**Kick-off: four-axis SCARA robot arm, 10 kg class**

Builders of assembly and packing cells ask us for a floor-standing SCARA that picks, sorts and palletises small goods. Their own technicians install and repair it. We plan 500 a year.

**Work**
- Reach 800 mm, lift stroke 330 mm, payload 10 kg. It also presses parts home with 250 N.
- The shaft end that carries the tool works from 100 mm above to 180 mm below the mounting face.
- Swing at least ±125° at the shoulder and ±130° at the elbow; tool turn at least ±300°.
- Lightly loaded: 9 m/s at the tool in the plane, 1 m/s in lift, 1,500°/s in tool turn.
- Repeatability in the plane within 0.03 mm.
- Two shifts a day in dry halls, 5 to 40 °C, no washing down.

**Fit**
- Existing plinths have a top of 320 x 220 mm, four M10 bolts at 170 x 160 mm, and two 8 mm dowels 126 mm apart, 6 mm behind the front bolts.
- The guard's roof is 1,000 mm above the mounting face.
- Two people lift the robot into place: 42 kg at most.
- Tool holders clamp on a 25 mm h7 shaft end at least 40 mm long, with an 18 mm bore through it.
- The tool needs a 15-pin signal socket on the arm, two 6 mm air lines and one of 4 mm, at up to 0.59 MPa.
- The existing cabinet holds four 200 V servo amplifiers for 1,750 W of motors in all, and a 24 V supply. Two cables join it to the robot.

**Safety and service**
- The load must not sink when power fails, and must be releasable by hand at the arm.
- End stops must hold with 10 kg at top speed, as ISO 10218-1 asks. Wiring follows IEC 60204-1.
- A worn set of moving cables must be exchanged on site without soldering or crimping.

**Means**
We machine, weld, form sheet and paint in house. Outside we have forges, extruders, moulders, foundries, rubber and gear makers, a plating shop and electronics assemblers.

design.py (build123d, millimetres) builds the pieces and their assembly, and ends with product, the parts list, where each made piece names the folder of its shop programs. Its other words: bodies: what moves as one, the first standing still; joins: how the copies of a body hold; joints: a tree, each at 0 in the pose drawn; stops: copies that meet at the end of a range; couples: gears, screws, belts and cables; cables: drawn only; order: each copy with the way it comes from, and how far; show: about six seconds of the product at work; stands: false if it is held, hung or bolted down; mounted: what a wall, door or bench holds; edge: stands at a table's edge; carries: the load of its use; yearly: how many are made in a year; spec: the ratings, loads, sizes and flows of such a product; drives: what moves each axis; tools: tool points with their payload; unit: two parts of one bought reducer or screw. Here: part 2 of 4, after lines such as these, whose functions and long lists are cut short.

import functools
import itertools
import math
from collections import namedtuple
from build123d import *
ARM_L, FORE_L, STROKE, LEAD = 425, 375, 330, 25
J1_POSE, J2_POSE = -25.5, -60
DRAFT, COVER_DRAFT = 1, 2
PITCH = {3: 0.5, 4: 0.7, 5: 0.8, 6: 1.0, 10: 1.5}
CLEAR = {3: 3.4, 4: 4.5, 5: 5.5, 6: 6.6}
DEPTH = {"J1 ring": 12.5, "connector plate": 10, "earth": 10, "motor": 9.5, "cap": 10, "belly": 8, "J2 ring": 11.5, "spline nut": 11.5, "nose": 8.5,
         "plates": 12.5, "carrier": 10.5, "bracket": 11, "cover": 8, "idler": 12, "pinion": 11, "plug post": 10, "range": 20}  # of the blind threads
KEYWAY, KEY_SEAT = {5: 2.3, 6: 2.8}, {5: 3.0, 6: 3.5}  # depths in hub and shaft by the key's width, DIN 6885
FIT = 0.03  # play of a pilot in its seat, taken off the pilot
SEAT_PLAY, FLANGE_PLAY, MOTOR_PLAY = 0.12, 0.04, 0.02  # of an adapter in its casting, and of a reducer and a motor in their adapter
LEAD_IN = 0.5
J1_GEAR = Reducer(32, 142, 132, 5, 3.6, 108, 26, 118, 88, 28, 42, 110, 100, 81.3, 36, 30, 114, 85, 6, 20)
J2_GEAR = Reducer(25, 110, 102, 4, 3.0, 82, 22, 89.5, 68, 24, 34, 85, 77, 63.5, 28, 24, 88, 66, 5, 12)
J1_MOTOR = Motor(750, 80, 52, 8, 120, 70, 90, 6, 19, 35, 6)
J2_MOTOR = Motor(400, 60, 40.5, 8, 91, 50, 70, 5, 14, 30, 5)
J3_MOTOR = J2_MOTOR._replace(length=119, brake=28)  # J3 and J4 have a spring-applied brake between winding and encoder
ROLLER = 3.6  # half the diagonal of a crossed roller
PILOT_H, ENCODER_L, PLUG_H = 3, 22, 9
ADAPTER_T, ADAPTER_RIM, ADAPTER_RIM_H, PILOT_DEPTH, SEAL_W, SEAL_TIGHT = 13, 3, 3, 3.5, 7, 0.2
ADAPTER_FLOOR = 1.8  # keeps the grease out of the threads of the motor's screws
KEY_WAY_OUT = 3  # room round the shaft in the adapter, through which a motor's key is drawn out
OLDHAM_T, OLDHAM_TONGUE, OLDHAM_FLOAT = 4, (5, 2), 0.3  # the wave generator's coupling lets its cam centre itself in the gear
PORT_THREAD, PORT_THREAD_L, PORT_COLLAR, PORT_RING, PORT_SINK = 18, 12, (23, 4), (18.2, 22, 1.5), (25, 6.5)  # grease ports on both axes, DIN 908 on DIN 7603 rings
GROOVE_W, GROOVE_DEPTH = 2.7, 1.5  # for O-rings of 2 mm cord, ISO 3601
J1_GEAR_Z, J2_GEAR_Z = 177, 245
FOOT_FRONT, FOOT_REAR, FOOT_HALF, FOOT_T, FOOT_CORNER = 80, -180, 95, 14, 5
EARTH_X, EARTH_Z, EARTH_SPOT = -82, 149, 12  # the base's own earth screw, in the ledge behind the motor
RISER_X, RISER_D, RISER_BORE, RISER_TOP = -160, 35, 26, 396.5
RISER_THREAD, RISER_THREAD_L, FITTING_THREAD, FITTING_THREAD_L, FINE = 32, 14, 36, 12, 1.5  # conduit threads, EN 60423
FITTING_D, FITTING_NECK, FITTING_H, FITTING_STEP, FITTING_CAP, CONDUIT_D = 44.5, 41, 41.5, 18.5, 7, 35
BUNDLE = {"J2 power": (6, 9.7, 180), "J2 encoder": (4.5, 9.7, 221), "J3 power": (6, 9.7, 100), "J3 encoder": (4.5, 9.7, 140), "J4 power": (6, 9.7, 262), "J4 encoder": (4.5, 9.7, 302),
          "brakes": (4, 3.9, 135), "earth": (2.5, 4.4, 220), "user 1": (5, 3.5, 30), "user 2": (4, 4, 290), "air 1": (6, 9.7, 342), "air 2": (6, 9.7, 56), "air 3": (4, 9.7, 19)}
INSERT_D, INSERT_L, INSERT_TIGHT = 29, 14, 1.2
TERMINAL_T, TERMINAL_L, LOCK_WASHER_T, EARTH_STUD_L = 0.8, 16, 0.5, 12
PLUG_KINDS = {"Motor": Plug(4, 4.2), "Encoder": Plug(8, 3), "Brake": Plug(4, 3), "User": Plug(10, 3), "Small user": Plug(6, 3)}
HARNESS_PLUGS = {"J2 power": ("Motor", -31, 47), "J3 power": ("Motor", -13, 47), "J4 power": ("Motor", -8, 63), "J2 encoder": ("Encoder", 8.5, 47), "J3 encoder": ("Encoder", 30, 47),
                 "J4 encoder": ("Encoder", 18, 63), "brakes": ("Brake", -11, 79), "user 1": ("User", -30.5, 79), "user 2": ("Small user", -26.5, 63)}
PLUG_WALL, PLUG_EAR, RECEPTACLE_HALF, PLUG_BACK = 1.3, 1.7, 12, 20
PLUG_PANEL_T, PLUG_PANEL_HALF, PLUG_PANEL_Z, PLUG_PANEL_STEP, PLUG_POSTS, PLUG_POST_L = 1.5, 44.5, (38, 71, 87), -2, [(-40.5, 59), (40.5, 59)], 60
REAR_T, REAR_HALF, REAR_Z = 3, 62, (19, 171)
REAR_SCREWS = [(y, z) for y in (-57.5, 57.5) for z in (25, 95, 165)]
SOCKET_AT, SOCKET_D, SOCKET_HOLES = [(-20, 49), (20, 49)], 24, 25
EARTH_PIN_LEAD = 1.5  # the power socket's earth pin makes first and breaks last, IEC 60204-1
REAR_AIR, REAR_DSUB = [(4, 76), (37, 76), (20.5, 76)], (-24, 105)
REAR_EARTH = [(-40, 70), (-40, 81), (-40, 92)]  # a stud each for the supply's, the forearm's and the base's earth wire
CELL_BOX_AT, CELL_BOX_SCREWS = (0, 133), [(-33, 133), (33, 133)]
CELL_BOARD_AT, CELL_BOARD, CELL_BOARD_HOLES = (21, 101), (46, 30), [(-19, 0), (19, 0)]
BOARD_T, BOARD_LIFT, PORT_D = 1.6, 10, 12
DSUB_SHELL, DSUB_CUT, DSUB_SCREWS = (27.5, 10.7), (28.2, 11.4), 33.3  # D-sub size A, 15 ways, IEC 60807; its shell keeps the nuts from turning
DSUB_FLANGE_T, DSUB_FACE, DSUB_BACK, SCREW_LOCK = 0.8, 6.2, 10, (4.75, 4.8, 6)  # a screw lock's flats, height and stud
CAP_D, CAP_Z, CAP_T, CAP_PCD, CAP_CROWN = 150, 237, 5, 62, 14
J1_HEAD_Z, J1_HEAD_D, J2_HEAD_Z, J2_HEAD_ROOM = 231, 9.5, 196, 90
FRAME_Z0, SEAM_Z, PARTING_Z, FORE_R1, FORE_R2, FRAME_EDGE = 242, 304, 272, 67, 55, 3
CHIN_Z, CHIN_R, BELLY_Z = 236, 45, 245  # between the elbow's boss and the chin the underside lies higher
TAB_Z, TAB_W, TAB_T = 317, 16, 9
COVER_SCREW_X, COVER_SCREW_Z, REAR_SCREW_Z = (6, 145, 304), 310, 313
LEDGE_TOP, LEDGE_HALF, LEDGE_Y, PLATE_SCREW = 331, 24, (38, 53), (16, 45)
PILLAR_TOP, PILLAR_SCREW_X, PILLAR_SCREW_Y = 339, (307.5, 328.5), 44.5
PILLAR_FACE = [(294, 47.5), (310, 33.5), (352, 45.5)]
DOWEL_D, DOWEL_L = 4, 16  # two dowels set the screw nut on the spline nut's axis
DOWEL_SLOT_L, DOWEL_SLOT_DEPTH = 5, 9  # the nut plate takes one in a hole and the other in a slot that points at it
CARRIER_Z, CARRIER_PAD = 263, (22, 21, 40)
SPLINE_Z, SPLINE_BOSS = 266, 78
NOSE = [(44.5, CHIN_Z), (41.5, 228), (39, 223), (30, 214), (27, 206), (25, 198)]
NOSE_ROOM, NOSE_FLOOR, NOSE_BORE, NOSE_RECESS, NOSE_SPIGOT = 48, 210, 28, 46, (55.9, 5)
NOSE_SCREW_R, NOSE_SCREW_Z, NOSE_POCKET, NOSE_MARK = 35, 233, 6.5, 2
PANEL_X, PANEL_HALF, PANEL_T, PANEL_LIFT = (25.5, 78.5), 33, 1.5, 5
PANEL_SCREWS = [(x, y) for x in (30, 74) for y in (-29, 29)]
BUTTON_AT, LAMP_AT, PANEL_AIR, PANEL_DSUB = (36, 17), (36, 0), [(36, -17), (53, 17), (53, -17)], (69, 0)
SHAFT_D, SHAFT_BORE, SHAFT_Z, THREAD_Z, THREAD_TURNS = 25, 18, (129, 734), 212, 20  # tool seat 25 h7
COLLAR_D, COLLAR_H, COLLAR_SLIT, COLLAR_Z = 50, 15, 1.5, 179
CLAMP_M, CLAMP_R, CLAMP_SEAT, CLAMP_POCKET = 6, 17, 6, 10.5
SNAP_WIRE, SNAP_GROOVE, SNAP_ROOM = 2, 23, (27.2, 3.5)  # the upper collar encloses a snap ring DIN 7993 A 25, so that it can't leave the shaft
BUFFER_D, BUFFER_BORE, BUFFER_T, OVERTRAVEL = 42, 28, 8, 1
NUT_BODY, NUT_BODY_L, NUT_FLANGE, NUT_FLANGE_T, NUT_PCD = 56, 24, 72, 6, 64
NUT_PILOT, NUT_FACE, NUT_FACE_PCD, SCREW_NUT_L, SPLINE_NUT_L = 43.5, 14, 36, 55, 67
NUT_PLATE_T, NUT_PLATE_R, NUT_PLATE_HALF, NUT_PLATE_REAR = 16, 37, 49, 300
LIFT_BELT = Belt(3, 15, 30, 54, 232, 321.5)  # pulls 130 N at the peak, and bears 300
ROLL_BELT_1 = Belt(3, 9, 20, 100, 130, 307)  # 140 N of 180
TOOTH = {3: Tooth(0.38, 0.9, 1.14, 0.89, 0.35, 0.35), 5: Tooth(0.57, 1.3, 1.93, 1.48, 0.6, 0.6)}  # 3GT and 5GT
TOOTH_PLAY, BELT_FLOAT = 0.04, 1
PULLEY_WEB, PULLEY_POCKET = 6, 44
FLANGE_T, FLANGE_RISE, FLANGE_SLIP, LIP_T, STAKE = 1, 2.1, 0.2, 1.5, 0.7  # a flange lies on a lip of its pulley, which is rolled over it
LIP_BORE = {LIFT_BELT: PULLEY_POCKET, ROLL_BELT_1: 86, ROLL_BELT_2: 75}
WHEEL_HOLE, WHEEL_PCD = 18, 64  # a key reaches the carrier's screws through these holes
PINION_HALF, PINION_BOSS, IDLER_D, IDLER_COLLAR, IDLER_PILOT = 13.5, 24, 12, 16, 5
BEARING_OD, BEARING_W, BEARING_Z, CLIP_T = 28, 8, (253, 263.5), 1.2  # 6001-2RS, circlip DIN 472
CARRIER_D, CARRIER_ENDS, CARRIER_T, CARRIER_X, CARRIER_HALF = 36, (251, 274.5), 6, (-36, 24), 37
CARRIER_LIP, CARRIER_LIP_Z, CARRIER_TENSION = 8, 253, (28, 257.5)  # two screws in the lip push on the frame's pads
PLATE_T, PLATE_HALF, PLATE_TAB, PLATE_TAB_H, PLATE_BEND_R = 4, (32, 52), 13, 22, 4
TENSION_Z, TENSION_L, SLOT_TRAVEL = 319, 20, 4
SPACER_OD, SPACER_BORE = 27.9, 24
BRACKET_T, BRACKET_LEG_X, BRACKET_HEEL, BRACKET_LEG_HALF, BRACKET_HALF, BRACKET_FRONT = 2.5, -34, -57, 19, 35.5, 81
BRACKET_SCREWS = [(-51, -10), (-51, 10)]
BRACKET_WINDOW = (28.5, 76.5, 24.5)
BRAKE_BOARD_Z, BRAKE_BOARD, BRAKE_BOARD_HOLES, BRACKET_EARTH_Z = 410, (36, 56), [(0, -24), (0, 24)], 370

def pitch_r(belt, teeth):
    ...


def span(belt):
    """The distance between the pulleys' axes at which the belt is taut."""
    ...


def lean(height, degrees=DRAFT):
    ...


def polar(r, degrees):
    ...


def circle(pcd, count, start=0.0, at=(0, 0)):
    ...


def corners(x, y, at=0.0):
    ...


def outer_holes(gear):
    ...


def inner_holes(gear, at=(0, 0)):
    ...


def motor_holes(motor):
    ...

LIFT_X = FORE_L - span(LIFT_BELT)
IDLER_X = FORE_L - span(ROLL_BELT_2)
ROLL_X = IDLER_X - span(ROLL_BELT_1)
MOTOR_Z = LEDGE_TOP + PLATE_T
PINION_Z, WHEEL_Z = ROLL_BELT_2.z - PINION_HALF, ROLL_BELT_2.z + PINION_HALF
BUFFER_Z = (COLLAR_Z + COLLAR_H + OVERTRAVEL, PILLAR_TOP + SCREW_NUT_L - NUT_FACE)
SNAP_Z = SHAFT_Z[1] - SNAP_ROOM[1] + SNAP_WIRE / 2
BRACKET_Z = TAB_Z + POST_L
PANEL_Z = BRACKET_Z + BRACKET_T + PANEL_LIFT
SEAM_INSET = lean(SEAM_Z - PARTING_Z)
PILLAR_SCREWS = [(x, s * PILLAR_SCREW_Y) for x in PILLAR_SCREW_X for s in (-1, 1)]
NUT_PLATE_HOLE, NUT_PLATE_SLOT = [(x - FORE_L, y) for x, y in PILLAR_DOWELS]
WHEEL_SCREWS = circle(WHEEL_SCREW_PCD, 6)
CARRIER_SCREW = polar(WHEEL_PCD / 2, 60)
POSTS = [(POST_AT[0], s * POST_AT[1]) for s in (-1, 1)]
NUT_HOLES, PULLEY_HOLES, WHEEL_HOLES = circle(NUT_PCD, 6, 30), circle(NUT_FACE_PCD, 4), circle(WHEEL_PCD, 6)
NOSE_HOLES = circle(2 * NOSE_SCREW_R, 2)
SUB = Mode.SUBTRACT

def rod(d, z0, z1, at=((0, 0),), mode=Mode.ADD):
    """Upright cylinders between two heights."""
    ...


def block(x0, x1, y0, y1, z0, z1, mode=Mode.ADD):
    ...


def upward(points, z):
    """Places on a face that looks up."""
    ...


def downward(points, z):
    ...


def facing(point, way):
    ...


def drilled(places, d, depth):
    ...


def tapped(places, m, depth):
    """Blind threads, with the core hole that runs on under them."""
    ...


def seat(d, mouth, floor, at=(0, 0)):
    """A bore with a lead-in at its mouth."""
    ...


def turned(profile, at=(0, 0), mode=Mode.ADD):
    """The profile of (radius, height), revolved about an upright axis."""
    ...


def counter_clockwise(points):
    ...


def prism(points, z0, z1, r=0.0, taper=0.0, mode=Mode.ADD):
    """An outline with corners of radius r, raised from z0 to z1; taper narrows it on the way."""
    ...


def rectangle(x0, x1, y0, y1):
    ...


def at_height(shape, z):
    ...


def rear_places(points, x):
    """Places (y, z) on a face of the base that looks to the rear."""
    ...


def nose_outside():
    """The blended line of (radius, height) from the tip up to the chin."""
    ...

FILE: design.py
def nose_inside():
    """From the spigot down to the floor over the buffer, and from the tip up to the buffer's seat"""
    top, tip, seat_z, room, recess = CHIN_Z + NOSE_SPIGOT[1], NOSE[-1][1], BUFFER_Z[0] + BUFFER_T, NOSE_ROOM / 2, NOSE_RECESS / 2
    return ([(room + LEAD_IN, top), (room, top - LEAD_IN), (room, NOSE_FLOOR), (NOSE_BORE / 2, NOSE_FLOOR)],
            [(recess + LEAD_IN, tip), (recess, tip + LEAD_IN), (recess, seat_z), (NOSE_BORE / 2, seat_z)])


def nose_spigot():
    r, top = NOSE_SPIGOT[0] / 2, CHIN_Z + NOSE_SPIGOT[1]
    return [(r - LEAD_IN, top), (r, top - LEAD_IN), (r, CHIN_Z)]


def make_nose_cover():
    """Solid metal, piloted in the frame's bore: it leads the upper stop's blow from the buffer into the chin."""
    upper, lower = nose_inside()
    with BuildPart() as nose:
        with BuildSketch(Plane.XZ) as section:
            with BuildLine():
                add(nose_outside())
                Polyline(NOSE[0], *nose_spigot()[::-1], *upper, *lower[::-1], NOSE[-1])
            make_face()
        revolve(section.sketch, Axis.Z)
        rod(NOSE_POCKET, NOSE[-1][1], NOSE_SCREW_Z, NOSE_HOLES, SUB)
        rod(CLEAR[3], NOSE_SCREW_Z, CHIN_Z, NOSE_HOLES, SUB)
        block(-NOSE[0][0], 0, -NOSE_MARK / 2, NOSE_MARK / 2, NOSE[-1][1], NOSE[-1][1] + NOSE_MARK, SUB)  # J4's zero: the shaft's flat faces this notch
    return nose.part


# ---------------------------------------------------------------- Joint drives, z = 0 at the flexspline's flange
def ring(d0, d1, z0, z1):
    with BuildPart() as part:
        rod(d1, z0, z1)
        rod(d0, z0, z1, mode=SUB)
    return part.part


def keyway(bore, width, z0, z1):
    """In a hub, DIN 6885, toward +x."""
    block(0, bore / 2 + KEYWAY[width], -width / 2, width / 2, z0, z1, SUB)


def key_seat(shaft, width, length, z):
    """In a shaft, DIN 6885, toward +x."""
    with BuildSketch(Plane.YZ.offset(key_floor(shaft, width))) as slot:
        with Locations((0, z)):
            SlotOverall(length, width, rotation=90)
    extrude(slot.sketch, width, mode=SUB)


def key_floor(shaft, width):
    return shaft / 2 - KEY_SEAT[width]


def make_key(width, length):
    with BuildPart() as key:
        with BuildSketch(Plane.YZ):
            SlotOverall(length, width, rotation=90)
        extrude(amount=width)
    return key.part


def groove_r(o_ring):
    """The inner flank of a face groove for an O-ring of this bore."""
    return o_ring / 2 - 0.1


def race(gear, side):
    """The V groove of the crossed roller bearing, in the outer (1) or the inner (-1) ring."""
    r, z = gear.race / 2 + 0.3 * side, (gear.hat + gear.ring) / 2 + 1
    return [(r, z - ROLLER + 0.3), (r + (ROLLER - 0.3) * side, z), (r, z + ROLLER - 0.3)]


def make_flexspline(gear):
    r, rim_r = gear.pitch_d / 2, (gear.od - FLANGE_PLAY) / 2
    with BuildPart() as spline:
        turned([(rim_r, 0), (rim_r, gear.hat), (gear.hat_bore / 2, gear.hat), (gear.hat_bore / 2, 1.8), (r - 0.3, 1.8), (r - 0.3, gear.spline_z),
                (r - 0.05, gear.spline_z), (r - 0.05, gear.length - 1), (r - 1.1, gear.length - 1), (r - 1.1, 1), (gear.hat_bore / 2, 1), (gear.hat_bore / 2, 0)])
        rod(CLEAR[gear.m], 0, gear.hat, outer_holes(gear), SUB)
    return spline.part


def make_bearing_outer_ring(gear):
    with BuildPart() as outer:
        turned([(gear.race / 2 + 0.3, gear.hat), *race(gear, 1), (gear.race / 2 + 0.3, gear.ring), (gear.od / 2 - 0.2, gear.ring), (gear.od / 2 - 0.2, gear.hat)])
        rod(CLEAR[gear.m], gear.hat, gear.ring, outer_holes(gear), SUB)
    return outer.part


def make_rollers(gear):
    """The crossed rollers, drawn as the ring that they sweep"""
    r, z = gear.race / 2, (gear.hat + gear.ring) / 2 + 1
    with BuildPart() as rollers:
        turned([(r, z - ROLLER), (r + ROLLER, z), (r, z + ROLLER), (r - ROLLER + 0.05, z)])
    return rollers.part


def make_bearing_inner_ring(gear):
    with BuildPart() as inner:
        turned([(gear.race / 2 - 0.3, gear.hat + 2), *race(gear, -1), (gear.race / 2 - 0.3, gear.spline_z), (gear.bore / 2, gear.spline_z), (gear.bore / 2, gear.hat + 2)])
        drilled(upward(inner_holes(gear), gear.spline_z), gear.m, 12)
    return inner.part


def make_circular_spline(gear):
    r, groove = gear.spline_od / 2 - FIT / 2, groove_r(gear.spline_ring)
    with BuildPart() as spline:
        turned([(gear.pitch_d / 2, gear.spline_z), (r, gear.spline_z), (r, gear.length - LEAD_IN), (r - LEAD_IN, gear.length), (groove + 2.1, gear.length), (groove + 2.1, gear.length - 1.15),
                (groove, gear.length - 1.15), (groove, gear.length), (gear.pitch_d / 2, gear.length)])
        rod(CLEAR[gear.m], gear.spline_z, gear.length, inner_holes(gear), SUB)
    return spline.part


def coupling_sizes(gear):
    """The radii of the hub's pocket, sleeve and flange, and the heights of the cross disc."""
    pocket = 1.5 * gear.end_m + 1.5
    return pocket, pocket + 2, pocket + 9, gear.spline_z + 1 - OLDHAM_T, gear.spline_z + 1


def make_coupling_hub(gear, motor):
    """Keyed and screwed to the motor's shaft; the lip on its sleeve keeps disc and cam on."""
    (pocket, sleeve, flange, z0, _), (width, depth) = coupling_sizes(gear), OLDHAM_TONGUE
    end, hub, top = motor.shaft_l - ADAPTER_T, gear.hub / 2, gear.length - 1.5
    with BuildPart() as coupling:
        turned([(motor.shaft / 2, 1.5), (hub, 1.5), (hub, z0 - OLDHAM_T), (flange, z0 - OLDHAM_T), (flange, z0), (sleeve, z0), (sleeve, top - 1), (sleeve + 2, top - 1), (sleeve + 2, top), (pocket, top),
                (pocket, end + 4), (CLEAR[gear.end_m] / 2, end + 4), (CLEAR[gear.end_m] / 2, end), (motor.shaft / 2, end)])
        keyway(motor.shaft, motor.key, 1.5, end)
        for s in (-1, 1):
            block(-width / 2, width / 2, s * (sleeve + 0.5), s * flange, z0 - depth, z0, SUB)
    return coupling.part


def make_coupling_disc(gear):
    """The Oldham cross: two tongues slide in the hub, and two at right angles to them in the cam."""
    (_, sleeve, flange, z0, z1), (width, depth) = coupling_sizes(gear), OLDHAM_TONGUE
    with BuildPart() as disc:
        rod(2 * flange, z0, z1)
        rod(2 * (sleeve + OLDHAM_FLOAT), z0, z1, mode=SUB)
        for s in (-1, 1):
            block(-width / 2, width / 2, s * (sleeve + 1), s * (flange - 1), z0 - depth + 0.1, z0)
            block(s * (sleeve + 1), s * (flange - 1), -width / 2, width / 2, z1, z1 + depth - 0.1)
    return disc.part


def make_wave_generator(gear):
    """The elliptical cam with its thin bearing, drawn round"""
    (_, sleeve, flange, _, z1), (width, depth) = coupling_sizes(gear), OLDHAM_TONGUE
    bore, r, top = sleeve + OLDHAM_FLOAT, gear.pitch_d / 2 - 1.15, gear.length - 1.5
    with BuildPart() as cam:
        turned([(bore, z1), (r - 9, z1), (r - 9, gear.spline_z), (r, gear.spline_z), (r, top), (r - 9, top), (r - 9, top - 1), (bore, top - 1)])
        block(-flange, flange, -width / 2, width / 2, z1, z1 + depth, SUB)
    return cam.part


def adapter_profile(gear, motor):
    """Outside, then the reducer's side from the rim inward, then the motor's side from the middle outward."""
    r, seat_r, back = gear.od / 2 + ADAPTER_RIM - SEAT_PLAY / 2, gear.od / 2, -ADAPTER_T
    outside = [(r - LEAD_IN, back), (r, back + LEAD_IN), (r, ADAPTER_RIM_H - LEAD_IN), (r - LEAD_IN, ADAPTER_RIM_H)]
    front = [(seat_r + LEAD_IN, ADAPTER_RIM_H), (seat_r, ADAPTER_RIM_H - LEAD_IN), (seat_r, 0), (motor.shaft / 2 + KEY_WAY_OUT, 0)]
    pilot, seal, floor = motor.pilot / 2, gear.seal / 2, back + PILOT_DEPTH
    rear = [(motor.shaft / 2 + KEY_WAY_OUT, floor + SEAL_W), (seal, floor + SEAL_W), (seal, floor + LEAD_IN), (seal + LEAD_IN, floor), (pilot, floor), (pilot, back + LEAD_IN), (pilot + LEAD_IN, back)]
    return outside, front, rear


def make_adapter(gear, motor):
    groove = groove_r(gear.seal_ring)
    with BuildPart() as adapter:
        turned(sum(adapter_profile(gear, motor), []))
        turned(rectangle(groove, groove + GROOVE_W, -GROOVE_DEPTH, 0), mode=SUB)
        rod(CLEAR[gear.m], -ADAPTER_T, 0, outer_holes(gear), SUB)
        drilled(downward(motor_holes(motor), -ADAPTER_T), motor.m, DEPTH["motor"])
        drilled(downward(motor_holes(motor), -ADAPTER_T), motor.m - PITCH[motor.m], ADAPTER_T - ADAPTER_FLOOR)
    return adapter.part


def make_lip_seal(gear, motor):
    """Its back is at z = 0, toward the motor; its open side and its lip face the grease."""
    r0, r1 = motor.shaft / 2, (gear.seal + SEAL_TIGHT) / 2
    with BuildPart() as seal:
        turned([(r0 + 0.6, 0), (r1, 0), (r1, SEAL_W), (r1 - 1.2, SEAL_W), (r1 - 1.2, 1.2), (r0 + 1.8, 1.2), (r0 + 1.8, 5.5), (r0 + 0.6, 5.5), (r0, 4.5), (r0 + 0.6, 3)])
    return seal.part


def make_port_plug():
    (collar, height), r = PORT_COLLAR, PORT_THREAD / 2
    with BuildPart() as plug:
        turned([(0, -PORT_THREAD_L), (r - 1, -PORT_THREAD_L), (r, 1 - PORT_THREAD_L), (r, 0), (collar / 2, 0), (collar / 2, height - LEAD_IN), (collar / 2 - LEAD_IN, height), (0, height)])
        hexagon(8, height - 7.5, height, SUB)
    return plug.part


def make_o_ring(bore, cord):
    with BuildPart() as o_ring:
        Torus((bore + cord) / 2, cord / 2)
    return o_ring.part


# ---------------------------------------------------------------- Servo motors, z = 0 at the flange, shaft toward +z
def motor_ends(motor, part):
    """Where the "power" (the case with the winding), "brake" or "encoder" part begins and ends."""
    rear = ENCODER_L - motor.length
    return {"encoder": (-motor.length, rear), "brake": (rear, rear + motor.brake), "power": (rear + motor.brake, 0)}[part]


def plug_at(motor, part):
    """The middle of that part's plug."""
    return 11 if part == "power" else -11, motor.side / 2 + PLUG_H / 2, motor_ends(motor, part)[0] + 11


def motor_section(motor, part):
    """The square body with its corners cleared for the screws, and a plug."""
    (z0, z1), half, notch = motor_ends(motor, part), motor.side / 2, motor.pcd / math.sqrt(8) - motor.m
    block(-half, half, -half, half, z0, z1)
    rod(2 * motor.corner, z0, z1, mode=Mode.INTERSECT)
    for x, y in corners(notch + 15, notch + 15):
        prism(rectangle(x - 15, x + 15, y - 15, y + 15), z0, min(z1, -motor.flange), 4, mode=SUB)
    x, y, z = plug_at(motor, part)
    block(x - 7, x + 7, half - 1, half + PLUG_H, z - 8, z + 8)


def make_motor_case(motor):
    rear = motor_ends(motor, "power")[0]
    with BuildPart() as case:
        motor_section(motor, "power")
        rod(motor.pilot - MOTOR_PLAY, 0, PILOT_H)
        rod(CLEAR[motor.m], -motor.flange, 0, motor_holes(motor), SUB)
        rod(motor.side / 2 + 1, rear + 9, -13, mode=SUB)
        rod(motor.shaft + 0.06, rear, PILOT_H, mode=SUB)
    return case.part


def make_motor_brake(motor):
    """Coil, springs and armature round the disc, which is splined to the rotor's shaft."""
    z0, z1 = motor_ends(motor, "brake")
    with BuildPart() as brake:
        motor_section(motor, "brake")
        rod(motor.side * 0.7 + 1, z1 - 6, z1, mode=SUB)
        rod(motor.shaft + 1, z0, z1, mode=SUB)
    return brake.part


def make_motor_encoder(motor):
    rear = ENCODER_L - motor.length
    with BuildPart() as encoder:
        motor_section(motor, "encoder")
        rod(motor.side / 2 + 6, rear - 12, rear, mode=SUB)
    return encoder.part


def make_motor_rotor(motor, key_l=0, key_z=0.0, end_m=0):
    rear, case = motor_ends(motor, "brake")
    with BuildPart() as rotor:
        r = motor.shaft / 2 - 0.005
        turned([(0, rear - 8), (r, rear - 8), (r, motor.shaft_l - LEAD_IN), (r - LEAD_IN, motor.shaft_l), (0, motor.shaft_l)])
        rod(motor.side / 2, case + 9.1, -13.1)
        rod(motor.side / 2, rear - 8, rear - 6)  # the encoder's disc
        if motor.brake:
            rod(motor.side * 0.7, case - 5.9, case - 0.1)  # the brake's disc
        if key_l:
            key_seat(motor.shaft, motor.key, key_l, key_z)
        else:
            block(-10, 10, r - 0.5, r + 1, 12, motor.shaft_l, SUB)
        if end_m:
            drilled([Pos(0, 0, motor.shaft_l)], end_m, 2.4 * end_m + 1)
    return rotor.part


# ---------------------------------------------------------------- Ball screw spline
def spline_grooves(r, z0, z1, mode):
    rod(2 * r, z0, z1, circle(SHAFT_D + 1, 4, 45), mode)


def make_shaft():
    """Hollow, with a right-hand ball track, four straight tracks, a flat on the tool seat and a snap ring's groove; z = 0 at its tip."""
    r, length = SHAFT_D / 2 - 0.01, SHAFT_Z[1] - SHAFT_Z[0]
    with BuildPart() as track:
        with BuildLine():
            path = Helix(LEAD, LEAD, SHAFT_D / 2 + 0.7)
        with BuildSketch(Plane.XZ):
            with Locations((SHAFT_D / 2 + 0.7, 0)):
                Circle(2)
        sweep(path=path, is_frenet=True)
    with BuildPart() as shaft:
        turned([(SHAFT_BORE / 2, 0), (r - 0.8, 0), (r, 0.8), (r, length - 0.8), (r - 0.8, length), (SHAFT_BORE / 2, length)])
        spline_grooves(1.6, 0, length, SUB)
        for k in range(THREAD_TURNS):
            add(track.part.moved(Pos(0, 0, THREAD_Z - SHAFT_Z[0] + k * LEAD) * Rot(0, 0, 45)), mode=SUB)
        block(-r - 1, 1 - r, -6, 6, 10, 20, SUB)
        with Locations((0, 0, SNAP_Z - SHAFT_Z[0])):
            Torus((SNAP_GROOVE + SNAP_WIRE) / 2 + 0.05, SNAP_WIRE / 2 + 0.05, mode=SUB)
    return shaft.part


def nut_races(grow):
    r = NUT_PILOT / 2 + grow
    return [p for z in (-NUT_BODY_L + 5, 0) for p in ((r, z - 2), (r + 2, z), (r, z + 2))]


def make_nut_outer_ring():
    """z = 0 at the flange's seat"""
    r, body = NUT_PILOT / 2 + 0.04, NUT_BODY / 2 - FIT / 2
    with BuildPart() as outer:
        turned([(r, -NUT_BODY_L), *nut_races(0.04), (r, NUT_FLANGE_T), (NUT_FLANGE / 2, NUT_FLANGE_T), (NUT_FLANGE / 2, 0), (body, 0), (body, LEAD_IN - NUT_BODY_L), (body - LEAD_IN, -NUT_BODY_L)])
        rod(CLEAR[4], 0, NUT_FLANGE_T, NUT_HOLES, SUB)
    return outer.part


def make_rotary_nut(length, splined):
    r, low, bore = NUT_PILOT / 2 - 0.01, NUT_FACE - length, SHAFT_D / 2 + 0.02
    with BuildPart() as nut:
        turned([(bore, low), (r - LEAD_IN, low), (r, low + LEAD_IN), *nut_races(-0.01), (r, NUT_FACE - LEAD_IN), (r - LEAD_IN, NUT_FACE), (bore, NUT_FACE)])
        if splined:  # the rows of balls
            spline_grooves(1.57, low + 5, NUT_FACE - 5, Mode.ADD)
        drilled(upward(PULLEY_HOLES, NUT_FACE), 4, 9)
    return nut.part


def collar_bore():
    """From the top down: the snap ring's room, then the bore that grips the shaft."""
    room, floor, bore = SNAP_ROOM[0] / 2, COLLAR_H - SNAP_ROOM[1], SHAFT_D / 2
    return [(room + LEAD_IN, COLLAR_H), (room, COLLAR_H - LEAD_IN), (room, floor), (bore, floor), (bore, LEAD_IN), (bore + LEAD_IN, 0)]


def make_stop_collar():
    r = COLLAR_D / 2
    place = facing((CLAMP_R, r, COLLAR_H / 2), (0, 1, 0))
    with BuildPart() as collar:
        turned([(r - LEAD_IN, 0), (r, LEAD_IN), (r, COLLAR_H - LEAD_IN), (r - LEAD_IN, COLLAR_H), *collar_bore()])
        block(0, r + 1, -COLLAR_SLIT / 2, COLLAR_SLIT / 2, 0, COLLAR_H, SUB)
        drilled([place], CLAMP_POCKET, r - CLAMP_SEAT)
        drilled([place], CLEAR[CLAMP_M], r)
        drilled([place], CLAMP_M, COLLAR_D)
    return collar.part


def make_snap_ring():
    with BuildPart() as wire:
        Torus((SNAP_GROOVE + SNAP_WIRE) / 2, SNAP_WIRE / 2)
        block(0, SHAFT_D, -1.5, 1.5, -SNAP_WIRE, SNAP_WIRE, SUB)
    return wire.part


def make_buffer():
    return ring(BUFFER_BORE, BUFFER_D, 0, BUFFER_T)


def nut_plate_outline():
    """Its corners behind the nut, up to where the flanks touch the round front."""
    x0, x1 = NUT_PLATE_REAR - FORE_L, PILLAR_FACE[-1][0] - FORE_L
    turn = math.degrees(math.atan2(NUT_PLATE_HALF, x1) - math.acos(NUT_PLATE_R / math.hypot(x1, NUT_PLATE_HALF)))
    x, y = polar(NUT_PLATE_R, turn)
    with BuildSketch() as outline:
        with BuildLine():
            Polyline((x, y), (x1, NUT_PLATE_HALF), (x0, NUT_PLATE_HALF), (x0, -NUT_PLATE_HALF), (x1, -NUT_PLATE_HALF), (x, -y))
            ThreePointArc((x, -y), (NUT_PLATE_R, 0), (x, y))
        make_face()
        fillet(outline.vertices().filter_by(lambda v: v.X < x1 + 1), 5)
    return outline.sketch.face()


def make_nut_plate():
    """Carries the screw nut on the frame's two pillars"""
    with BuildPart() as plate:
        extrude(nut_plate_outline(), NUT_PLATE_T)
        seat(NUT_BODY, 0, NUT_PLATE_T)
        rod(4, 0, NUT_PLATE_T, NUT_HOLES, SUB)
        rod(CLEAR[5], 0, NUT_PLATE_T, [(x - FORE_L, y) for x, y in PILLAR_SCREWS], SUB)
        rod(DOWEL_D, 0, NUT_PLATE_T, [NUT_PLATE_HOLE], SUB)
        with BuildSketch():
            with Locations(NUT_PLATE_SLOT):
                SlotOverall(DOWEL_SLOT_L, DOWEL_D, rotation=90)
        extrude(amount=DOWEL_SLOT_DEPTH, mode=SUB)
    return plate.part


def make_pin(d, length):
    """A dowel, or a clinch stud whose head lies flush in its sheet."""
    with BuildPart() as pin:
        rod(d, 0, length)
        chamfer(at_height(pin.part, length), 0.4)
    return pin.part


# ---------------------------------------------------------------- Belt drives
def tip_r(belt, teeth):
    return pitch_r(belt, teeth) - TOOTH[belt.pitch].land


def toothed(belt, teeth, z0, z1):
    """A pulley's rim: round grooves whose flanks open into rounded tips."""
    tooth, r = TOOTH[belt.pitch], tip_r(belt, teeth)
    with BuildSketch(Plane.XY.offset(z0)) as rim_section:
        Circle(r)
        with PolarLocations(r - tooth.depth + tooth.r, teeth):
            Circle(tooth.r + TOOTH_PLAY, mode=SUB)
        fillet(rim_section.vertices().filter_by(lambda v: abs(math.hypot(v.X, v.Y) - r) < 0.001), tooth.tip)
    extrude(rim_section.sketch, z1 - z0)


def belt_tooth(tooth):
    """Along the belt and under its pitch line: the points of the arcs of root, tooth and root."""
    sunk = tooth.depth - tooth.r
    flank = math.degrees(math.asin((tooth.root - sunk) / (tooth.r + tooth.root)))
    foot = polar(tooth.r + tooth.root, flank)[0]
    root = [(foot + u, h - tooth.root - tooth.land) for u, h in (polar(tooth.root, a) for a in (90, 135, 180 - flank))]
    return [(-u, h) for u, h in root] + [(0, -tooth.land - tooth.depth)] + root[::-1]


def make_belt(belt):
    """Round its small pulley at the origin and its large one on +x."""
    tooth, c, r1, r2 = TOOTH[belt.pitch], span(belt), pitch_r(belt, belt.small), pitch_r(belt, belt.large)
    a = math.asin((r2 - r1) / c)
    wrap, run = r2 * (math.pi / 2 + a), c * math.cos(a)

    def point(s, h):
        """s along the pitch line from the large pulley's far side, h outside it."""
        loop = belt.teeth * belt.pitch
        s = (s + loop / 2) % loop - loop / 2
        side, s = math.copysign(1, s), abs(s)
        if s < wrap:
            return c + (r2 + h) * math.cos(s / r2), side * (r2 + h) * math.sin(s / r2)
        if s < wrap + run:
            return c - (r2 + h) * math.sin(a) - (s - wrap) * math.cos(a), side * ((r2 + h) * math.cos(a) - (s - wrap) * math.sin(a))
        turn = math.pi / 2 + a + (s - wrap - run) / r1
        return (r1 + h) * math.cos(turn), side * (r1 + h) * math.sin(turn)

    teeth = [[point(k * belt.pitch + u, h) for u, h in belt_tooth(tooth)] for k in range(belt.teeth)]
    arcs = [Edge.make_three_point_arc(*points[i:i + 3]) for points in teeth for i in (0, 2, 4)]
    lands = [Edge.make_line(before[-1], points[0]) for before, points in zip(teeth[-1:] + teeth, teeth)]
    (x2, y2), (x1, y1) = point(wrap, tooth.back), point(wrap + run, tooth.back)
    with BuildPart() as loop:
        with BuildSketch(Plane.XY.offset(-belt.width / 2)):
            with BuildLine():
                ThreePointArc((x2, -y2), (c + r2 + tooth.back, 0), (x2, y2))
                Line((x2, y2), (x1, y1))
                ThreePointArc((x1, y1), (-r1 - tooth.back, 0), (x1, -y1))
                Line((x1, -y1), (x2, -y2))
            make_face()
            add(Face(Wire(arcs + lands)), mode=SUB)
        extrude(amount=belt.width)
    return loop.part


def face_width(belt):
    return belt.width + 2 * BELT_FLOAT


def pulley_half(belt):
    """Of a bought pulley, over its flanges."""
    return face_width(belt) / 2 + FLANGE_T

def make_small_pulley(belt, bore, key, hub):
    """Flanged, z = 0 at the belt's middle; hub is the side on which a hub with two set screws stands, or 0 for a short boss on each side, the upper one tapped."""
    half, face = pulley_half(belt), face_width(belt) / 2
    with BuildPart() as pulley:
        toothed(belt, belt.small, -face, face)
        for s in (-1, 1):
            rod(2 * (tip_r(belt, belt.small) + FLANGE_RISE), s * face, s * half)
        if hub:
            rod(bore + 10, hub * half, hub * (half + 7))
            drilled(set_screw_places(bore / 2 + 5, hub * (half + 3.5)), 4, 6)
        else:
            for s in (-1, 1):
                rod(PINION_BOSS, s * half, s * PINION_HALF)
            drilled(upward(WHEEL_SCREWS, PINION_HALF), 3, DEPTH["pinion"])
        rod(bore, -20, 20, mode=SUB)
        if key:
            keyway(bore, key, -20, 20)
    return pulley.part


def set_screw_places(r, z):
    return [facing((*polar(r, a), z), (*polar(1, a), 0)) for a in (90, 180)]


def lip_height(belt):
    """Of a lip as turned, before it is rolled over its flange."""
    r0 = LIP_BORE[belt] / 2
    r1 = r0 + LIP_T
    return FLANGE_T + STAKE * ((r1 + STAKE) ** 2 - r0 ** 2) / (r1 ** 2 - r0 ** 2)


def lip(belt, z, way, rolled):
    """The ring on a pulley's face at z that carries a flange."""
    r0 = LIP_BORE[belt] / 2
    r1 = r0 + LIP_T
    head = [(r1, FLANGE_T), (r1 + STAKE, FLANGE_T), (r1 + STAKE, FLANGE_T + STAKE), (r0, FLANGE_T + STAKE)] if rolled else [(r1, lip_height(belt)), (r0, lip_height(belt))]
    turned([(r, z + way * h) for r, h in [(r0, 0), (r1, 0), *head]])


def make_flange(belt):
    return ring(LIP_BORE[belt] + 2 * LIP_T + FLANGE_SLIP, round(2 * (tip_r(belt, belt.large) + FLANGE_RISE)), 0, FLANGE_T)


def nut_pulley_bore(belt, recess):
    """From the nut's side to the far end: pilot recess, web, room for the screws' heads."""
    pilot, web, pocket = NUT_PILOT / 2, SHAFT_D / 2 + 1, PULLEY_POCKET / 2
    return [(pocket, -recess), (pilot, LEAD_IN - recess), (pilot, 0), (web, 0), (web, PULLEY_WEB), (pocket, PULLEY_WEB), (pocket, face_width(belt) - recess)]


def make_nut_pulley(belt, recess, flanges, rolled=True):
    """z = 0 on the nut's face; one flange lies on the nut's side, a second on the far side."""
    ends, bore = (-recess, face_width(belt) - recess), nut_pulley_bore(belt, recess)
    with BuildPart() as pulley:
        toothed(belt, belt.large, *ends)
        turned([(0, ends[0]), *bore, (0, ends[1])], mode=SUB)
        for z, way in list(zip(ends, (-1, 1)))[:flanges]:
            lip(belt, z, way, rolled)
        rod(CLEAR[4], 0, PULLEY_WEB, PULLEY_HOLES, SUB)
    return pulley.part


def make_idler_wheel(rolled=True):
    """z = 0 on its underside, where its flange lies."""
    top = face_width(ROLL_BELT_1)
    with BuildPart() as wheel:
        toothed(ROLL_BELT_1, ROLL_BELT_1.large, 0, top)
        lip(ROLL_BELT_1, 0, -1, rolled)
        seat(IDLER_D, 0, WHEEL_RECESS)
        rod(CLEAR[4], WHEEL_RECESS, top, mode=SUB)
        rod(CLEAR[3], 0, top, WHEEL_SCREWS, SUB)
        rod(WHEEL_HOLE, 0, top, WHEEL_HOLES, SUB)
    return wheel.part


IDLER_ENDS = (BEARING_Z[0] - 2.2, WHEEL_Z + IDLER_PILOT)
WHEEL_RECESS = IDLER_PILOT + 0.5  # the end screw draws wheel and pinion onto the shaft's collar
CLIP_GROOVE = (11.5, 1.1)  # DIN 471 for 12 mm
CLIP_SEAT = (29.4, 1.3)  # DIN 472 for 28 mm


def idler_profile():
    (z0, z1), seat_r, r, collar = IDLER_ENDS, IDLER_D / 2 + 0.003, IDLER_D / 2 - 0.008, IDLER_COLLAR / 2  # bearing seats ground to k5
    shoulder = BEARING_Z[1] + BEARING_W
    return [(seat_r - 0.3, z0), (seat_r, z0 + 0.3), (seat_r, shoulder), (collar, shoulder), (collar, PINION_Z), (r, PINION_Z), (r, z1 - LEAD_IN), (r - LEAD_IN, z1)]


def make_idler_shaft():
    with BuildPart() as shaft:
        turned([(0, IDLER_ENDS[0]), *idler_profile(), (0, IDLER_ENDS[1])])
        turned(rectangle(CLIP_GROOVE[0] / 2, IDLER_D, BEARING_Z[0] - CLIP_GROOVE[1], BEARING_Z[0]), mode=SUB)
        tapped([Pos(0, 0, IDLER_ENDS[1])], 4, DEPTH["idler"])
    return shaft.part


def slots(points, z0, z1):
    with BuildSketch(Plane.XY.offset(z0)) as cuts:
        with Locations(*points):
            SlotCenterToCenter(SLOT_TRAVEL, CLEAR[5])
    extrude(cuts.sketch, z1 - z0, mode=SUB)


def carrier_tension_places(x):
    return [facing((x, s * CARRIER_TENSION[0], CARRIER_TENSION[1]), (-1, 0, 0)) for s in (-1, 1)]


def make_idler_carrier():
    """Slides on the frame's pads; the screws in its lip push it back to tension the second roll belt."""
    top = BEARING_Z[1] + BEARING_W
    with BuildPart() as carrier:
        prism(rectangle(*CARRIER_X, -CARRIER_HALF, CARRIER_HALF), CARRIER_LIP_Z, CARRIER_Z + CARRIER_T, 5)
        block(CARRIER_X[0] + CARRIER_LIP, CARRIER_X[1], -CARRIER_HALF, CARRIER_HALF, CARRIER_LIP_Z, CARRIER_Z, SUB)
        drilled(carrier_tension_places(CARRIER_X[0]), 4, CARRIER_LIP)
        rod(CARRIER_D, *CARRIER_ENDS)
        seat(BEARING_OD, CARRIER_ENDS[1], BEARING_Z[0])
        rod(SPACER_BORE, CARRIER_ENDS[0], BEARING_Z[0], mode=SUB)
        rod(CLIP_SEAT[0], top, top + CLIP_SEAT[1], mode=SUB)
        slots(corners(*CARRIER_SCREW), CARRIER_Z, CARRIER_Z + CARRIER_T)
    return carrier.part


def make_bearing_spacer():
    return ring(SPACER_BORE, SPACER_OD, 0, BEARING_Z[1] - BEARING_Z[0] - BEARING_W)


def make_circlip(d0, d1, thickness):
    with BuildPart() as clip:
        rod(d1, 0, thickness)
        rod(d0, 0, thickness, mode=SUB)
        block(0, d1, -2, 2, 0, thickness, SUB)
    return clip.part


TAB_ROOT = -PLATE_HALF[0] - 1
TAB_FACE = TAB_ROOT - PLATE_BEND_R - PLATE_T


def motor_plate_blank(tab_end):
    """The plate's outline, with its two tabs flat out to tab_end."""
    (x, y), inner = PLATE_HALF, PLATE_HALF[1] - PLATE_TAB
    with BuildSketch() as blank:
        Polygon((x, -y), (x, y), (tab_end, y), (tab_end, inner), (-x, inner), (-x, -inner), (tab_end, -inner), (tab_end, -y), align=None)
        fillet(blank.vertices().group_by(Axis.X)[-1], 4)
        Circle(J3_MOTOR.pilot / 2 + 0.1, mode=SUB)
        with Locations(*motor_holes(J3_MOTOR)):
            Circle(J3_MOTOR.m / 2, mode=SUB)
        with Locations(*corners(*PLATE_SCREW)):
            SlotCenterToCenter(SLOT_TRAVEL, CLEAR[5], mode=SUB)
    return blank.sketch.face()


def make_motor_plate():
    """Slides on the frame's ledges; the screws in its tabs push it back to tension the belt."""
    low, inside = PLATE_T - PLATE_TAB_H, TAB_FACE + PLATE_T
    with BuildPart() as plate:
        extrude(motor_plate_blank(TAB_ROOT), PLATE_T)
        for y in (PLATE_HALF[1], PLATE_TAB - PLATE_HALF[1]):
            with BuildSketch(Plane.XZ.offset(-y)) as tab:
                with BuildLine():
                    RadiusArc((TAB_ROOT, PLATE_T), (TAB_FACE, -PLATE_BEND_R), -PLATE_BEND_R - PLATE_T)
                    Polyline((TAB_FACE, -PLATE_BEND_R), (TAB_FACE, low), (inside, low), (inside, -PLATE_BEND_R))
                    RadiusArc((inside, -PLATE_BEND_R), (TAB_ROOT, 0), PLATE_BEND_R)
                    Line((TAB_ROOT, 0), (TAB_ROOT, PLATE_T))
                make_face()
            extrude(tab.sketch, PLATE_TAB, dir=(0, -1, 0))
        drilled(tension_places(TAB_FACE), 4, PLATE_T)
    return plate.part


def tension_places(x):
    return [facing((x, s * (PLATE_HALF[1] - PLATE_TAB / 2), TENSION_Z - LEDGE_TOP), (-1, 0, 0)) for s in (-1, 1)]


# ---------------------------------------------------------------- Bracket, panels and boards
BRACKET_BEND = 2 * BRACKET_T  # outside radius


def bracket_top(x0):
    """The bracket's top from x0 on, with its openings."""
    x_a, x_b, half = BRACKET_WINDOW
    root = BRACKET_LEG_X + BRACKET_T
    with BuildSketch() as top:
        side = [(x0, BRACKET_LEG_HALF), (root + 4, BRACKET_LEG_HALF), (-8, BRACKET_HALF), (BRACKET_FRONT, BRACKET_HALF)]
        Polygon(*[(x, -y) for x, y in side], *side[::-1], align=None)
        fillet(top.vertices().filter_by(lambda v: v.X > -9), 4)
        Circle(FITTING_THREAD / 2 + 0.2, mode=SUB)
        with Locations(((x_a + x_b) / 2, 0)):
            RectangleRounded(x_b - x_a, 2 * half, 3, mode=SUB)
        with Locations(*POSTS):
            Circle(CLEAR[4] / 2, mode=SUB)
        with Locations(*PANEL_SCREWS):
            Circle(CLEAR[3] / 2, mode=SUB)
    return top.sketch.face()


def leg_places(points, x, way):
    """Places (y, z) on the bracket's leg."""
    return [Plane(origin=(x, y, z), x_dir=(0, way, 0), z_dir=(way, 0, 0)).location for y, z in points]


BRAKE_BOARD_SCREWS = [(y, BRAKE_BOARD_Z + z) for y, z in BRAKE_BOARD_HOLES]
CELL_BOARD_SCREWS = [(CELL_BOARD_AT[0] + y, CELL_BOARD_AT[1] + z) for y, z in CELL_BOARD_HOLES]
SOCKET_SCREWS = [(y + dy, z + dz) for y, z in SOCKET_AT for dy, dz in corners(SOCKET_HOLES / 2, SOCKET_HOLES / 2)]
REAR_DSUB_SCREWS = [(REAR_DSUB[0] + s * DSUB_SCREWS / 2, REAR_DSUB[1]) for s in (-1, 1)]
PANEL_DSUB_SCREWS = [(PANEL_DSUB[0], s * DSUB_SCREWS / 2) for s in (-1, 1)]


def make_cable_bracket():
    """A Z of sheet that holds the conduit over the elbow's axis"""
    t, front, back, root = BRACKET_T, BRACKET_LEG_X, BRACKET_LEG_X - BRACKET_T, BRACKET_LEG_X + BRACKET_T
    with BuildPart() as bracket:
        with BuildSketch(Plane.XZ) as side:
            Polygon((BRACKET_HEEL, TAB_Z), (front, TAB_Z), (front, BRACKET_Z), (root + 1, BRACKET_Z), (root + 1, BRACKET_Z + t), (back, BRACKET_Z + t), (back, TAB_Z + t), (BRACKET_HEEL, TAB_Z + t), align=None)
            for x, z, r in ((front, TAB_Z, BRACKET_BEND), (back, TAB_Z + t, t), (front, BRACKET_Z, t), (back, BRACKET_Z + t, BRACKET_BEND)):
                fillet(side.vertices().sort_by_distance((x, z, 0))[0], r)
        extrude(side.sketch, BRACKET_LEG_HALF, both=True)
        extrude(bracket_top(root + 1).moved(Pos(0, 0, BRACKET_Z)), t)
        drilled(upward(BRACKET_SCREWS, TAB_Z + t), CLEAR[4], t)
        drilled(leg_places(BRAKE_BOARD_SCREWS, front, 1), CLEAR[3], t)
        drilled(leg_places([(0, BRACKET_EARTH_Z)], front, 1), 4, t)
    return bracket.part


def make_user_panel():
    with BuildPart() as panel:
        prism(rectangle(*PANEL_X, -PANEL_HALF, PANEL_HALF), 0, PANEL_T, 3)
        rod(PORT_D + 0.2, 0, PANEL_T, [BUTTON_AT, LAMP_AT, *PANEL_AIR], SUB)
        rod(CLEAR[3], 0, PANEL_T, PANEL_SCREWS, SUB)
        rod(3.2, 0, PANEL_T, PANEL_DSUB_SCREWS, SUB)
        prism(corners(DSUB_CUT[1] / 2, DSUB_CUT[0] / 2, PANEL_DSUB[0]), 0, PANEL_T, 1.5, mode=SUB)
    return panel.part


def make_connector_plate():
    """Drawn flat: x is the base's y, y its height, and z points into the base"""
    (y, z), (w, h) = REAR_DSUB, DSUB_CUT
    with BuildPart() as plate:
        prism(rectangle(-REAR_HALF, REAR_HALF, *REAR_Z), 0, REAR_T, 4)
        for d, places in ((CLEAR[4], REAR_SCREWS + PLUG_POSTS), (4, REAR_EARTH), (SOCKET_D + 0.4, SOCKET_AT), (PORT_D + 0.2, REAR_AIR), (CLEAR[3], CELL_BOARD_SCREWS),
                          (3, SOCKET_SCREWS + REAR_DSUB_SCREWS + CELL_BOX_SCREWS)):
            rod(d, 0, REAR_T, places, SUB)
        prism(rectangle(y - w / 2, y + w / 2, z - h / 2, z + h / 2), 0, REAR_T, 1.5, mode=SUB)
    return plate.part


def plug_half(kind):
    """Half the width and half the height of a housing with two rows of contacts."""
    return kind.ways * kind.pitch / 4 + PLUG_WALL, kind.pitch + PLUG_WALL


def make_plug_panel():
    """Stands on two posts behind the connector plate and holds the harness's receptacles"""
    (low, high, top), half = PLUG_PANEL_Z, PLUG_PANEL_HALF
    with BuildPart() as panel:
        prism([(-half, low), (half, low), (half, high), (PLUG_PANEL_STEP, high), (PLUG_PANEL_STEP, top), (-half, top)], 0, PLUG_PANEL_T, 3)
        rod(CLEAR[4], 0, PLUG_PANEL_T, PLUG_POSTS, SUB)
        for kind, y, z in HARNESS_PLUGS.values():
            w, h = plug_half(PLUG_KINDS[kind])
            block(y - w - PLUG_EAR - 0.1, y + w + PLUG_EAR + 0.1, z - h - 0.15, z + h + 0.15, 0, PLUG_PANEL_T, SUB)
    return panel.part


def make_board(size, holes):
    with BuildPart() as board:
        block(-size[0] / 2, size[0] / 2, -size[1] / 2, size[1] / 2, 0, BOARD_T)
        rod(3.2, 0, BOARD_T, holes, SUB)
    return board.part


# ---------------------------------------------------------------- Bought fittings; z = 0 at the panel's face
def hexagon(flats, z0, z1, mode=Mode.ADD):
    prism(circle(flats / math.cos(math.radians(30)), 6), z0, z1, mode=mode)


def make_conduit_fitting():
    bore, neck, r, thread, seam = RISER_BORE / 2, FITTING_NECK / 2, FITTING_D / 2, FITTING_THREAD / 2, FITTING_H - FITTING_CAP
    with BuildPart() as fitting:
        turned([(bore, -FITTING_THREAD_L), (thread, -FITTING_THREAD_L), (thread, 0), (neck + 1, 0), (neck + 1, 3), (neck, 4), (neck, FITTING_STEP - 1), (r, FITTING_STEP),
                (r, seam - 0.5), (r - 0.5, seam), (r, seam + 0.5), (r, FITTING_H - 1), (r - 1, FITTING_H),
                (CONDUIT_D / 2 + 0.2, FITTING_H), (CONDUIT_D / 2 + 0.2, FITTING_STEP), (INSERT_D / 2, FITTING_STEP), (INSERT_D / 2, FITTING_STEP - INSERT_L), (bore, FITTING_STEP - INSERT_L)])
    return fitting.part


def make_cable_insert():
    """Squeezed in a conduit fitting, it takes the pull off the plugs and shuts the bore"""
    with BuildPart() as insert:
        rod(INSERT_D + INSERT_TIGHT, 0, INSERT_L)
        for d, r, angle in BUNDLE.values():
            rod(d, 0, INSERT_L, [polar(r, angle)], SUB)
    return insert.part


def make_hex_nut(m, flats, height):
    with BuildPart() as nut:
        hexagon(flats, 0, height)
        rod(m, 0, height, mode=SUB)
    return nut.part


def make_air_fitting(tube):
    bore = tube / 2 + 0.05
    with BuildPart() as fitting:
        turned([(bore, -20), (5, -20), (5, -15), (PORT_D / 2, -15), (PORT_D / 2, 0), (6.8, 0), (6.8, 2.5), (5.5, 3), (5.5, 5), (4.2, 5), (4.2, 6.3), (6, 6.3), (6, 7.5), (bore, 7.5)])
    return fitting.part


def make_panel_knob(height):
    """The brake release button, and the lamp."""
    with BuildPart() as knob:
        turned([(0, -18), (4, -18), (4, -12), (PORT_D / 2, -12), (PORT_D / 2, 0), (7, 0), (7, 1.5), (6.3, 1.5), (6.3, height), (0, height)])
        fillet(at_height(knob.part, height), 1.5)
    return knob.part


def make_dsub():
    with BuildPart() as socket:
        prism(corners(19.6, 6.2), 0, DSUB_FLANGE_T, 1)
        prism([(-11.6, -3.9), (11.6, -3.9), (12.6, 3.9), (-12.6, 3.9)], DSUB_FLANGE_T, DSUB_FACE, 2)
        prism(corners(DSUB_SHELL[0] / 2, DSUB_SHELL[1] / 2), -DSUB_BACK, 0, 2)
        rod(3.1, 0, DSUB_FLANGE_T, circle(DSUB_SCREWS, 2), SUB)
        rod(1.1, 0, DSUB_FACE, [(2.74 * (k - 3.5), 1.4) for k in range(8)] + [(2.74 * (k - 3), -1.4) for k in range(7)], SUB)
    return socket.part


def make_screw_lock():
    """Holds a D-sub socket, and takes the plug's jack screw, 4-40 UNC."""
    flats, height, stud = SCREW_LOCK
    with BuildPart() as lock:
        hexagon(flats, 0, height)
        turned(shank(3, stud) + [(0, 0)])
        rod(2.85, 0.8, height, mode=SUB)
    return lock.part


def keyed_nose(w, h):
    """A plug's outline, with one corner cut."""
    return [(-w, -h), (w - 1.5, -h), (w, 1.5 - h), (w, h), (-w, h)]


def make_receptacle(kind):
    """Its two sprung ears snap behind the panel; the ramp on its top is the catch of the plug's latch."""
    (w, h), end, behind = plug_half(kind), RECEPTACLE_HALF, -PLUG_PANEL_T
    ear = w + PLUG_EAR
    with BuildPart() as housing:
        block(-w, w, -h, h, -end, end)
        block(-ear - 1.1, ear + 1.1, -h, h, 0, 1.2)
        for s in (-1, 1):
            with BuildSketch(Plane.XZ) as arm:
                side = [(w, -end), (ear, -end), (ear, behind - 3), (ear + 0.6, behind), (ear, behind), (ear, -0.3), (ear - 0.8, -0.3), (ear - 0.8, 1.5 - end), (w, 1.5 - end)]
                Polygon(*counter_clockwise([(s * x, z) for x, z in side]), align=None)
            extrude(arm.sketch, 2, both=True)
        with BuildSketch(Plane.YZ) as ramp:
            Polygon((h, end - 4), (h + 0.7, end - 4), (h, end - 1), align=None)
        extrude(ramp.sketch, 1.5, both=True)
        prism(keyed_nose(w - 1, h - 1), 2.5, end, mode=SUB)
    return housing.part


def make_harness_plug(kind):
    """Drawn as it sits in its receptacle."""
    (w, h), end = plug_half(kind), RECEPTACLE_HALF
    with BuildPart() as housing:
        prism(keyed_nose(w - 1.1, h - 1.1), 3, end)
        block(-w, w, -h, h, end, PLUG_BACK)
        with BuildSketch(Plane.YZ) as latch:
            side = [(h, PLUG_BACK), (h + 1.7, PLUG_BACK), (h + 1.7, end - 6), (h + 0.9, end - 6), (h + 0.2, end - 4), (h + 0.9, end - 4), (h + 0.9, PLUG_BACK - 2), (h, PLUG_BACK - 2)]
            Polygon(*counter_clockwise(side), align=None)
        extrude(latch.sketch, 1.5, both=True)
    return housing.part


def make_round_socket(pins, earth=False):
    """Keyed, with a square flange; an earth pin stands in the middle."""
    with BuildPart() as socket:
        prism(corners(16, 16), 0, 2.5, 3)
        rod(SOCKET_D, -16, 12)
        rod(SOCKET_D - 3, 3, 12, mode=SUB)
        block(-1, 1, SOCKET_D / 2 - 2.5, SOCKET_D / 2 - 1, 3, 12)
        rod(1.2, 3, 10, circle(14, pins - 6) + circle(7, 6))
        if earth:
            rod(1.2, 3, 10 + EARTH_PIN_LEAD)
        rod(3.2, 0, 2.5, corners(SOCKET_HOLES / 2, SOCKET_HOLES / 2), SUB)
    return socket.part


def make_cell_box():
    with BuildPart() as box:
        block(-27.5, 27.5, -16, 16, 0, 13)
        block(-37, 37, -5, 5, 0, 2)
        for y in (-7.6, 7.6):
            block(-25.25, 25.25, y - 6.85, y + 6.85, 8.75, 13, SUB)
            with Locations((0, y, 8.75)):
                Cylinder(7.27, 50.5, rotation=(0, 90, 0), mode=SUB)
        rod(3.2, 0, 2, [(y, 0) for y, _ in CELL_BOX_SCREWS], SUB)
    return box.part


def make_cell():
    with BuildPart() as cell:
        rod(14.5, 0, 49.3)
        rod(5.5, 49.3, 50.5)
    return cell.part


def make_ring_terminal():
    with BuildPart() as terminal:
        rod(8, 0, TERMINAL_T)
        block(0, 9, -2, 2, 0, TERMINAL_T)
        with Locations((TERMINAL_L - 4, 0, 2.4)):
            Cylinder(2.4, 8, rotation=(0, 90, 0))
        rod(4.3, 0, TERMINAL_T, mode=SUB)
    return terminal.part


def make_standoff(m, length, stud=0, depth=0):
    with BuildPart() as standoff:
        hexagon({3: 5.5, 4: 7, 5: 8}[m], 0, length)
        rod(m, length - (depth or length), length, mode=SUB)
        if stud:
            rod(m, -stud, 0)
        elif depth:
            rod(m, 0, depth, mode=SUB)
    return standoff.part


# ---------------------------------------------------------------- Screws
def shank(m, length, top=0.0):
    return [(0, -length), (0.38 * m, -length), (m / 2, 0.12 * m - length), (m / 2, top)]


@functools.cache
def make_cap_screw(m, length):
    head, key = {3: (5.5, 2.5), 4: (7, 3), 5: (8.5, 4), 6: (10, 5)}[m]
    with BuildPart() as screw:
        turned(shank(m, length) + [(head / 2, 0), (head / 2, 0.9 * m), (0.45 * head, m), (0, m)])
        hexagon(key, 0.45 * m, m, SUB)
    return screw.part


@functools.cache
def make_button_screw(m, length):
    r, height = 0.95 * m, 0.55 * m
    with BuildPart() as screw:
        with BuildSketch(Plane.XZ) as section:
            with BuildLine():
                Polyline((0.4 * r, height), (0, height), *shank(m, length), (r, 0), (r, 0.15 * height))
                RadiusArc((r, 0.15 * height), (0.4 * r, height), -1.1 * r)
            make_face()
        revolve(section.sketch, Axis.Z)
        hexagon({3: 2, 4: 2.5}[m], 0.4 * height, height, SUB)
    return screw.part


@functools.cache
def make_flat_screw(m, length):
    with BuildPart() as screw:
        turned(shank(m, length, -0.62 * m) + [(1.12 * m, 0), (0, 0)])
        hexagon({3: 2, 4: 2.5}[m], -0.44 * m, 0, SUB)
    return screw.part


def make_hex_bolt(m, length):
    with BuildPart() as bolt:
        turned(shank(m, length) + [(0, 0)])
        hexagon(7, 0, 0.7 * m)
    return bolt.part


@functools.cache
def make_set_screw(m, length):
    with BuildPart() as screw:
        turned(shank(m, length) + [(0, 0)])
        hexagon(m / 2, -0.39 * length, 0, SUB)
    return screw.part


# ---------------------------------------------------------------- Where everything stands
FLIP, HALF_TURN = Rot(180, 0, 0), Rot(0, 0, 180)
BASE = Rot(0, 0, -90)
ARM = BASE * Rot(0, 0, J1_POSE)
FORE = ARM * Pos(ARM_L, 0, 0) * Rot(0, 0, J2_POSE)
QUILL = FORE * Pos(FORE_L, 0, 0)
IDLER = FORE * Pos(IDLER_X, 0, 0)
J1_FIXED, J1_OUT = BASE * Pos(0, 0, J1_GEAR_Z), ARM * Pos(0, 0, J1_GEAR_Z)
J2_FIXED, J2_OUT = FORE * Pos(0, 0, J2_GEAR_Z) * FLIP, ARM * Pos(ARM_L, 0, J2_GEAR_Z) * FLIP
J1_DRIVE = J1_FIXED * Pos(0, 0, -ADAPTER_T) * Rot(0, 0, 90)
J2_DRIVE = J2_FIXED * Pos(0, 0, -ADAPTER_T) * HALF_TURN
J3_DRIVE = FORE * Pos(LIFT_X, 0, MOTOR_Z) * FLIP * HALF_TURN
J4_DRIVE = FORE * Pos(ROLL_X, 0, MOTOR_Z) * FLIP
LIFT_PULLEY, ROLL_PULLEY = FORE * Pos(LIFT_X, 0, LIFT_BELT.z) * HALF_TURN, FORE * Pos(ROLL_X, 0, ROLL_BELT_1.z) * HALF_TURN
LIFT_PLATE, ROLL_PLATE = (FORE * Pos(x, 0, LEDGE_TOP) for x in (LIFT_X, ROLL_X))
SCREW_NUT, SPLINE_NUT = QUILL * Pos(0, 0, PILLAR_TOP) * FLIP, QUILL * Pos(0, 0, SPLINE_Z)
COLLARS = [QUILL * Pos(0, 0, z) for z in (COLLAR_Z, SHAFT_Z[1] - COLLAR_H)]
REAR_X = FOOT_REAR - REAR_T
INSIDE_REAR = BASE * Plane(origin=(FOOT_REAR, 0, 0), x_dir=(0, 1, 0), z_dir=(1, 0, 0)).location
PANEL_TOP, BRACKET_TOP = PANEL_Z + PANEL_T, BRACKET_Z + BRACKET_T
J1_KEY_Z, J2_KEY_Z = J1_MOTOR.shaft_l - 1 - J1_GEAR.key_l / 2, J2_MOTOR.shaft_l - 2 - J2_GEAR.key_l / 2
J3_KEY_L, J3_KEY_Z = 20, 17
COVER_FACE, REAR_FACE = (SEAM_INSET + lean(z - SEAM_Z - head, COVER_DRAFT) for z, head in ((COVER_SCREW_Z, 3.8), (REAR_SCREW_Z, 2.75)))
REACH_ACROSS = FORE.position - (BASE * Pos(RISER_X, 0, 0)).position  # the conduit's span, from the riser to the elbow
ARCH_FRAME = Pos(FORE.position - REACH_ACROSS) * Rot(0, 0, math.degrees(math.atan2(REACH_ACROSS.Y, REACH_ACROSS.X)))
PLUG_PANEL = INSIDE_REAR * Pos(0, 0, PLUG_POST_L)
BASE_EARTH = BASE * rear_places([(0, EARTH_Z)], EARTH_X)[0] * Rot(0, 0, -90)
BRACKET_EARTH = FORE * leg_places([(0, BRACKET_EARTH_Z)], BRACKET_LEG_X, 1)[0] * HALF_TURN
EARTH_POINTS = [*[INSIDE_REAR * Pos(*at, 0) for at in REAR_EARTH], BRACKET_EARTH, BASE_EARTH]  # each on bare metal, with one terminal between two serrated washers
EARTH_STACK = TERMINAL_T + 2 * LOCK_WASHER_T
TENSION_TIP = -LEDGE_HALF - lean(LEDGE_TOP - TENSION_Z + 2)
CARRIER_TIP = -CARRIER_PAD[0] - lean(CARRIER_Z - CARRIER_TENSION[1] + 2)
PORTS = [ARM * Pos(0, 0, CAP_Z - PORT_SINK[1]), ARM * Pos(ARM_L, 0, J2_HEAD_Z) * FLIP]


def on(frame, places):
    return [frame * p for p in places]
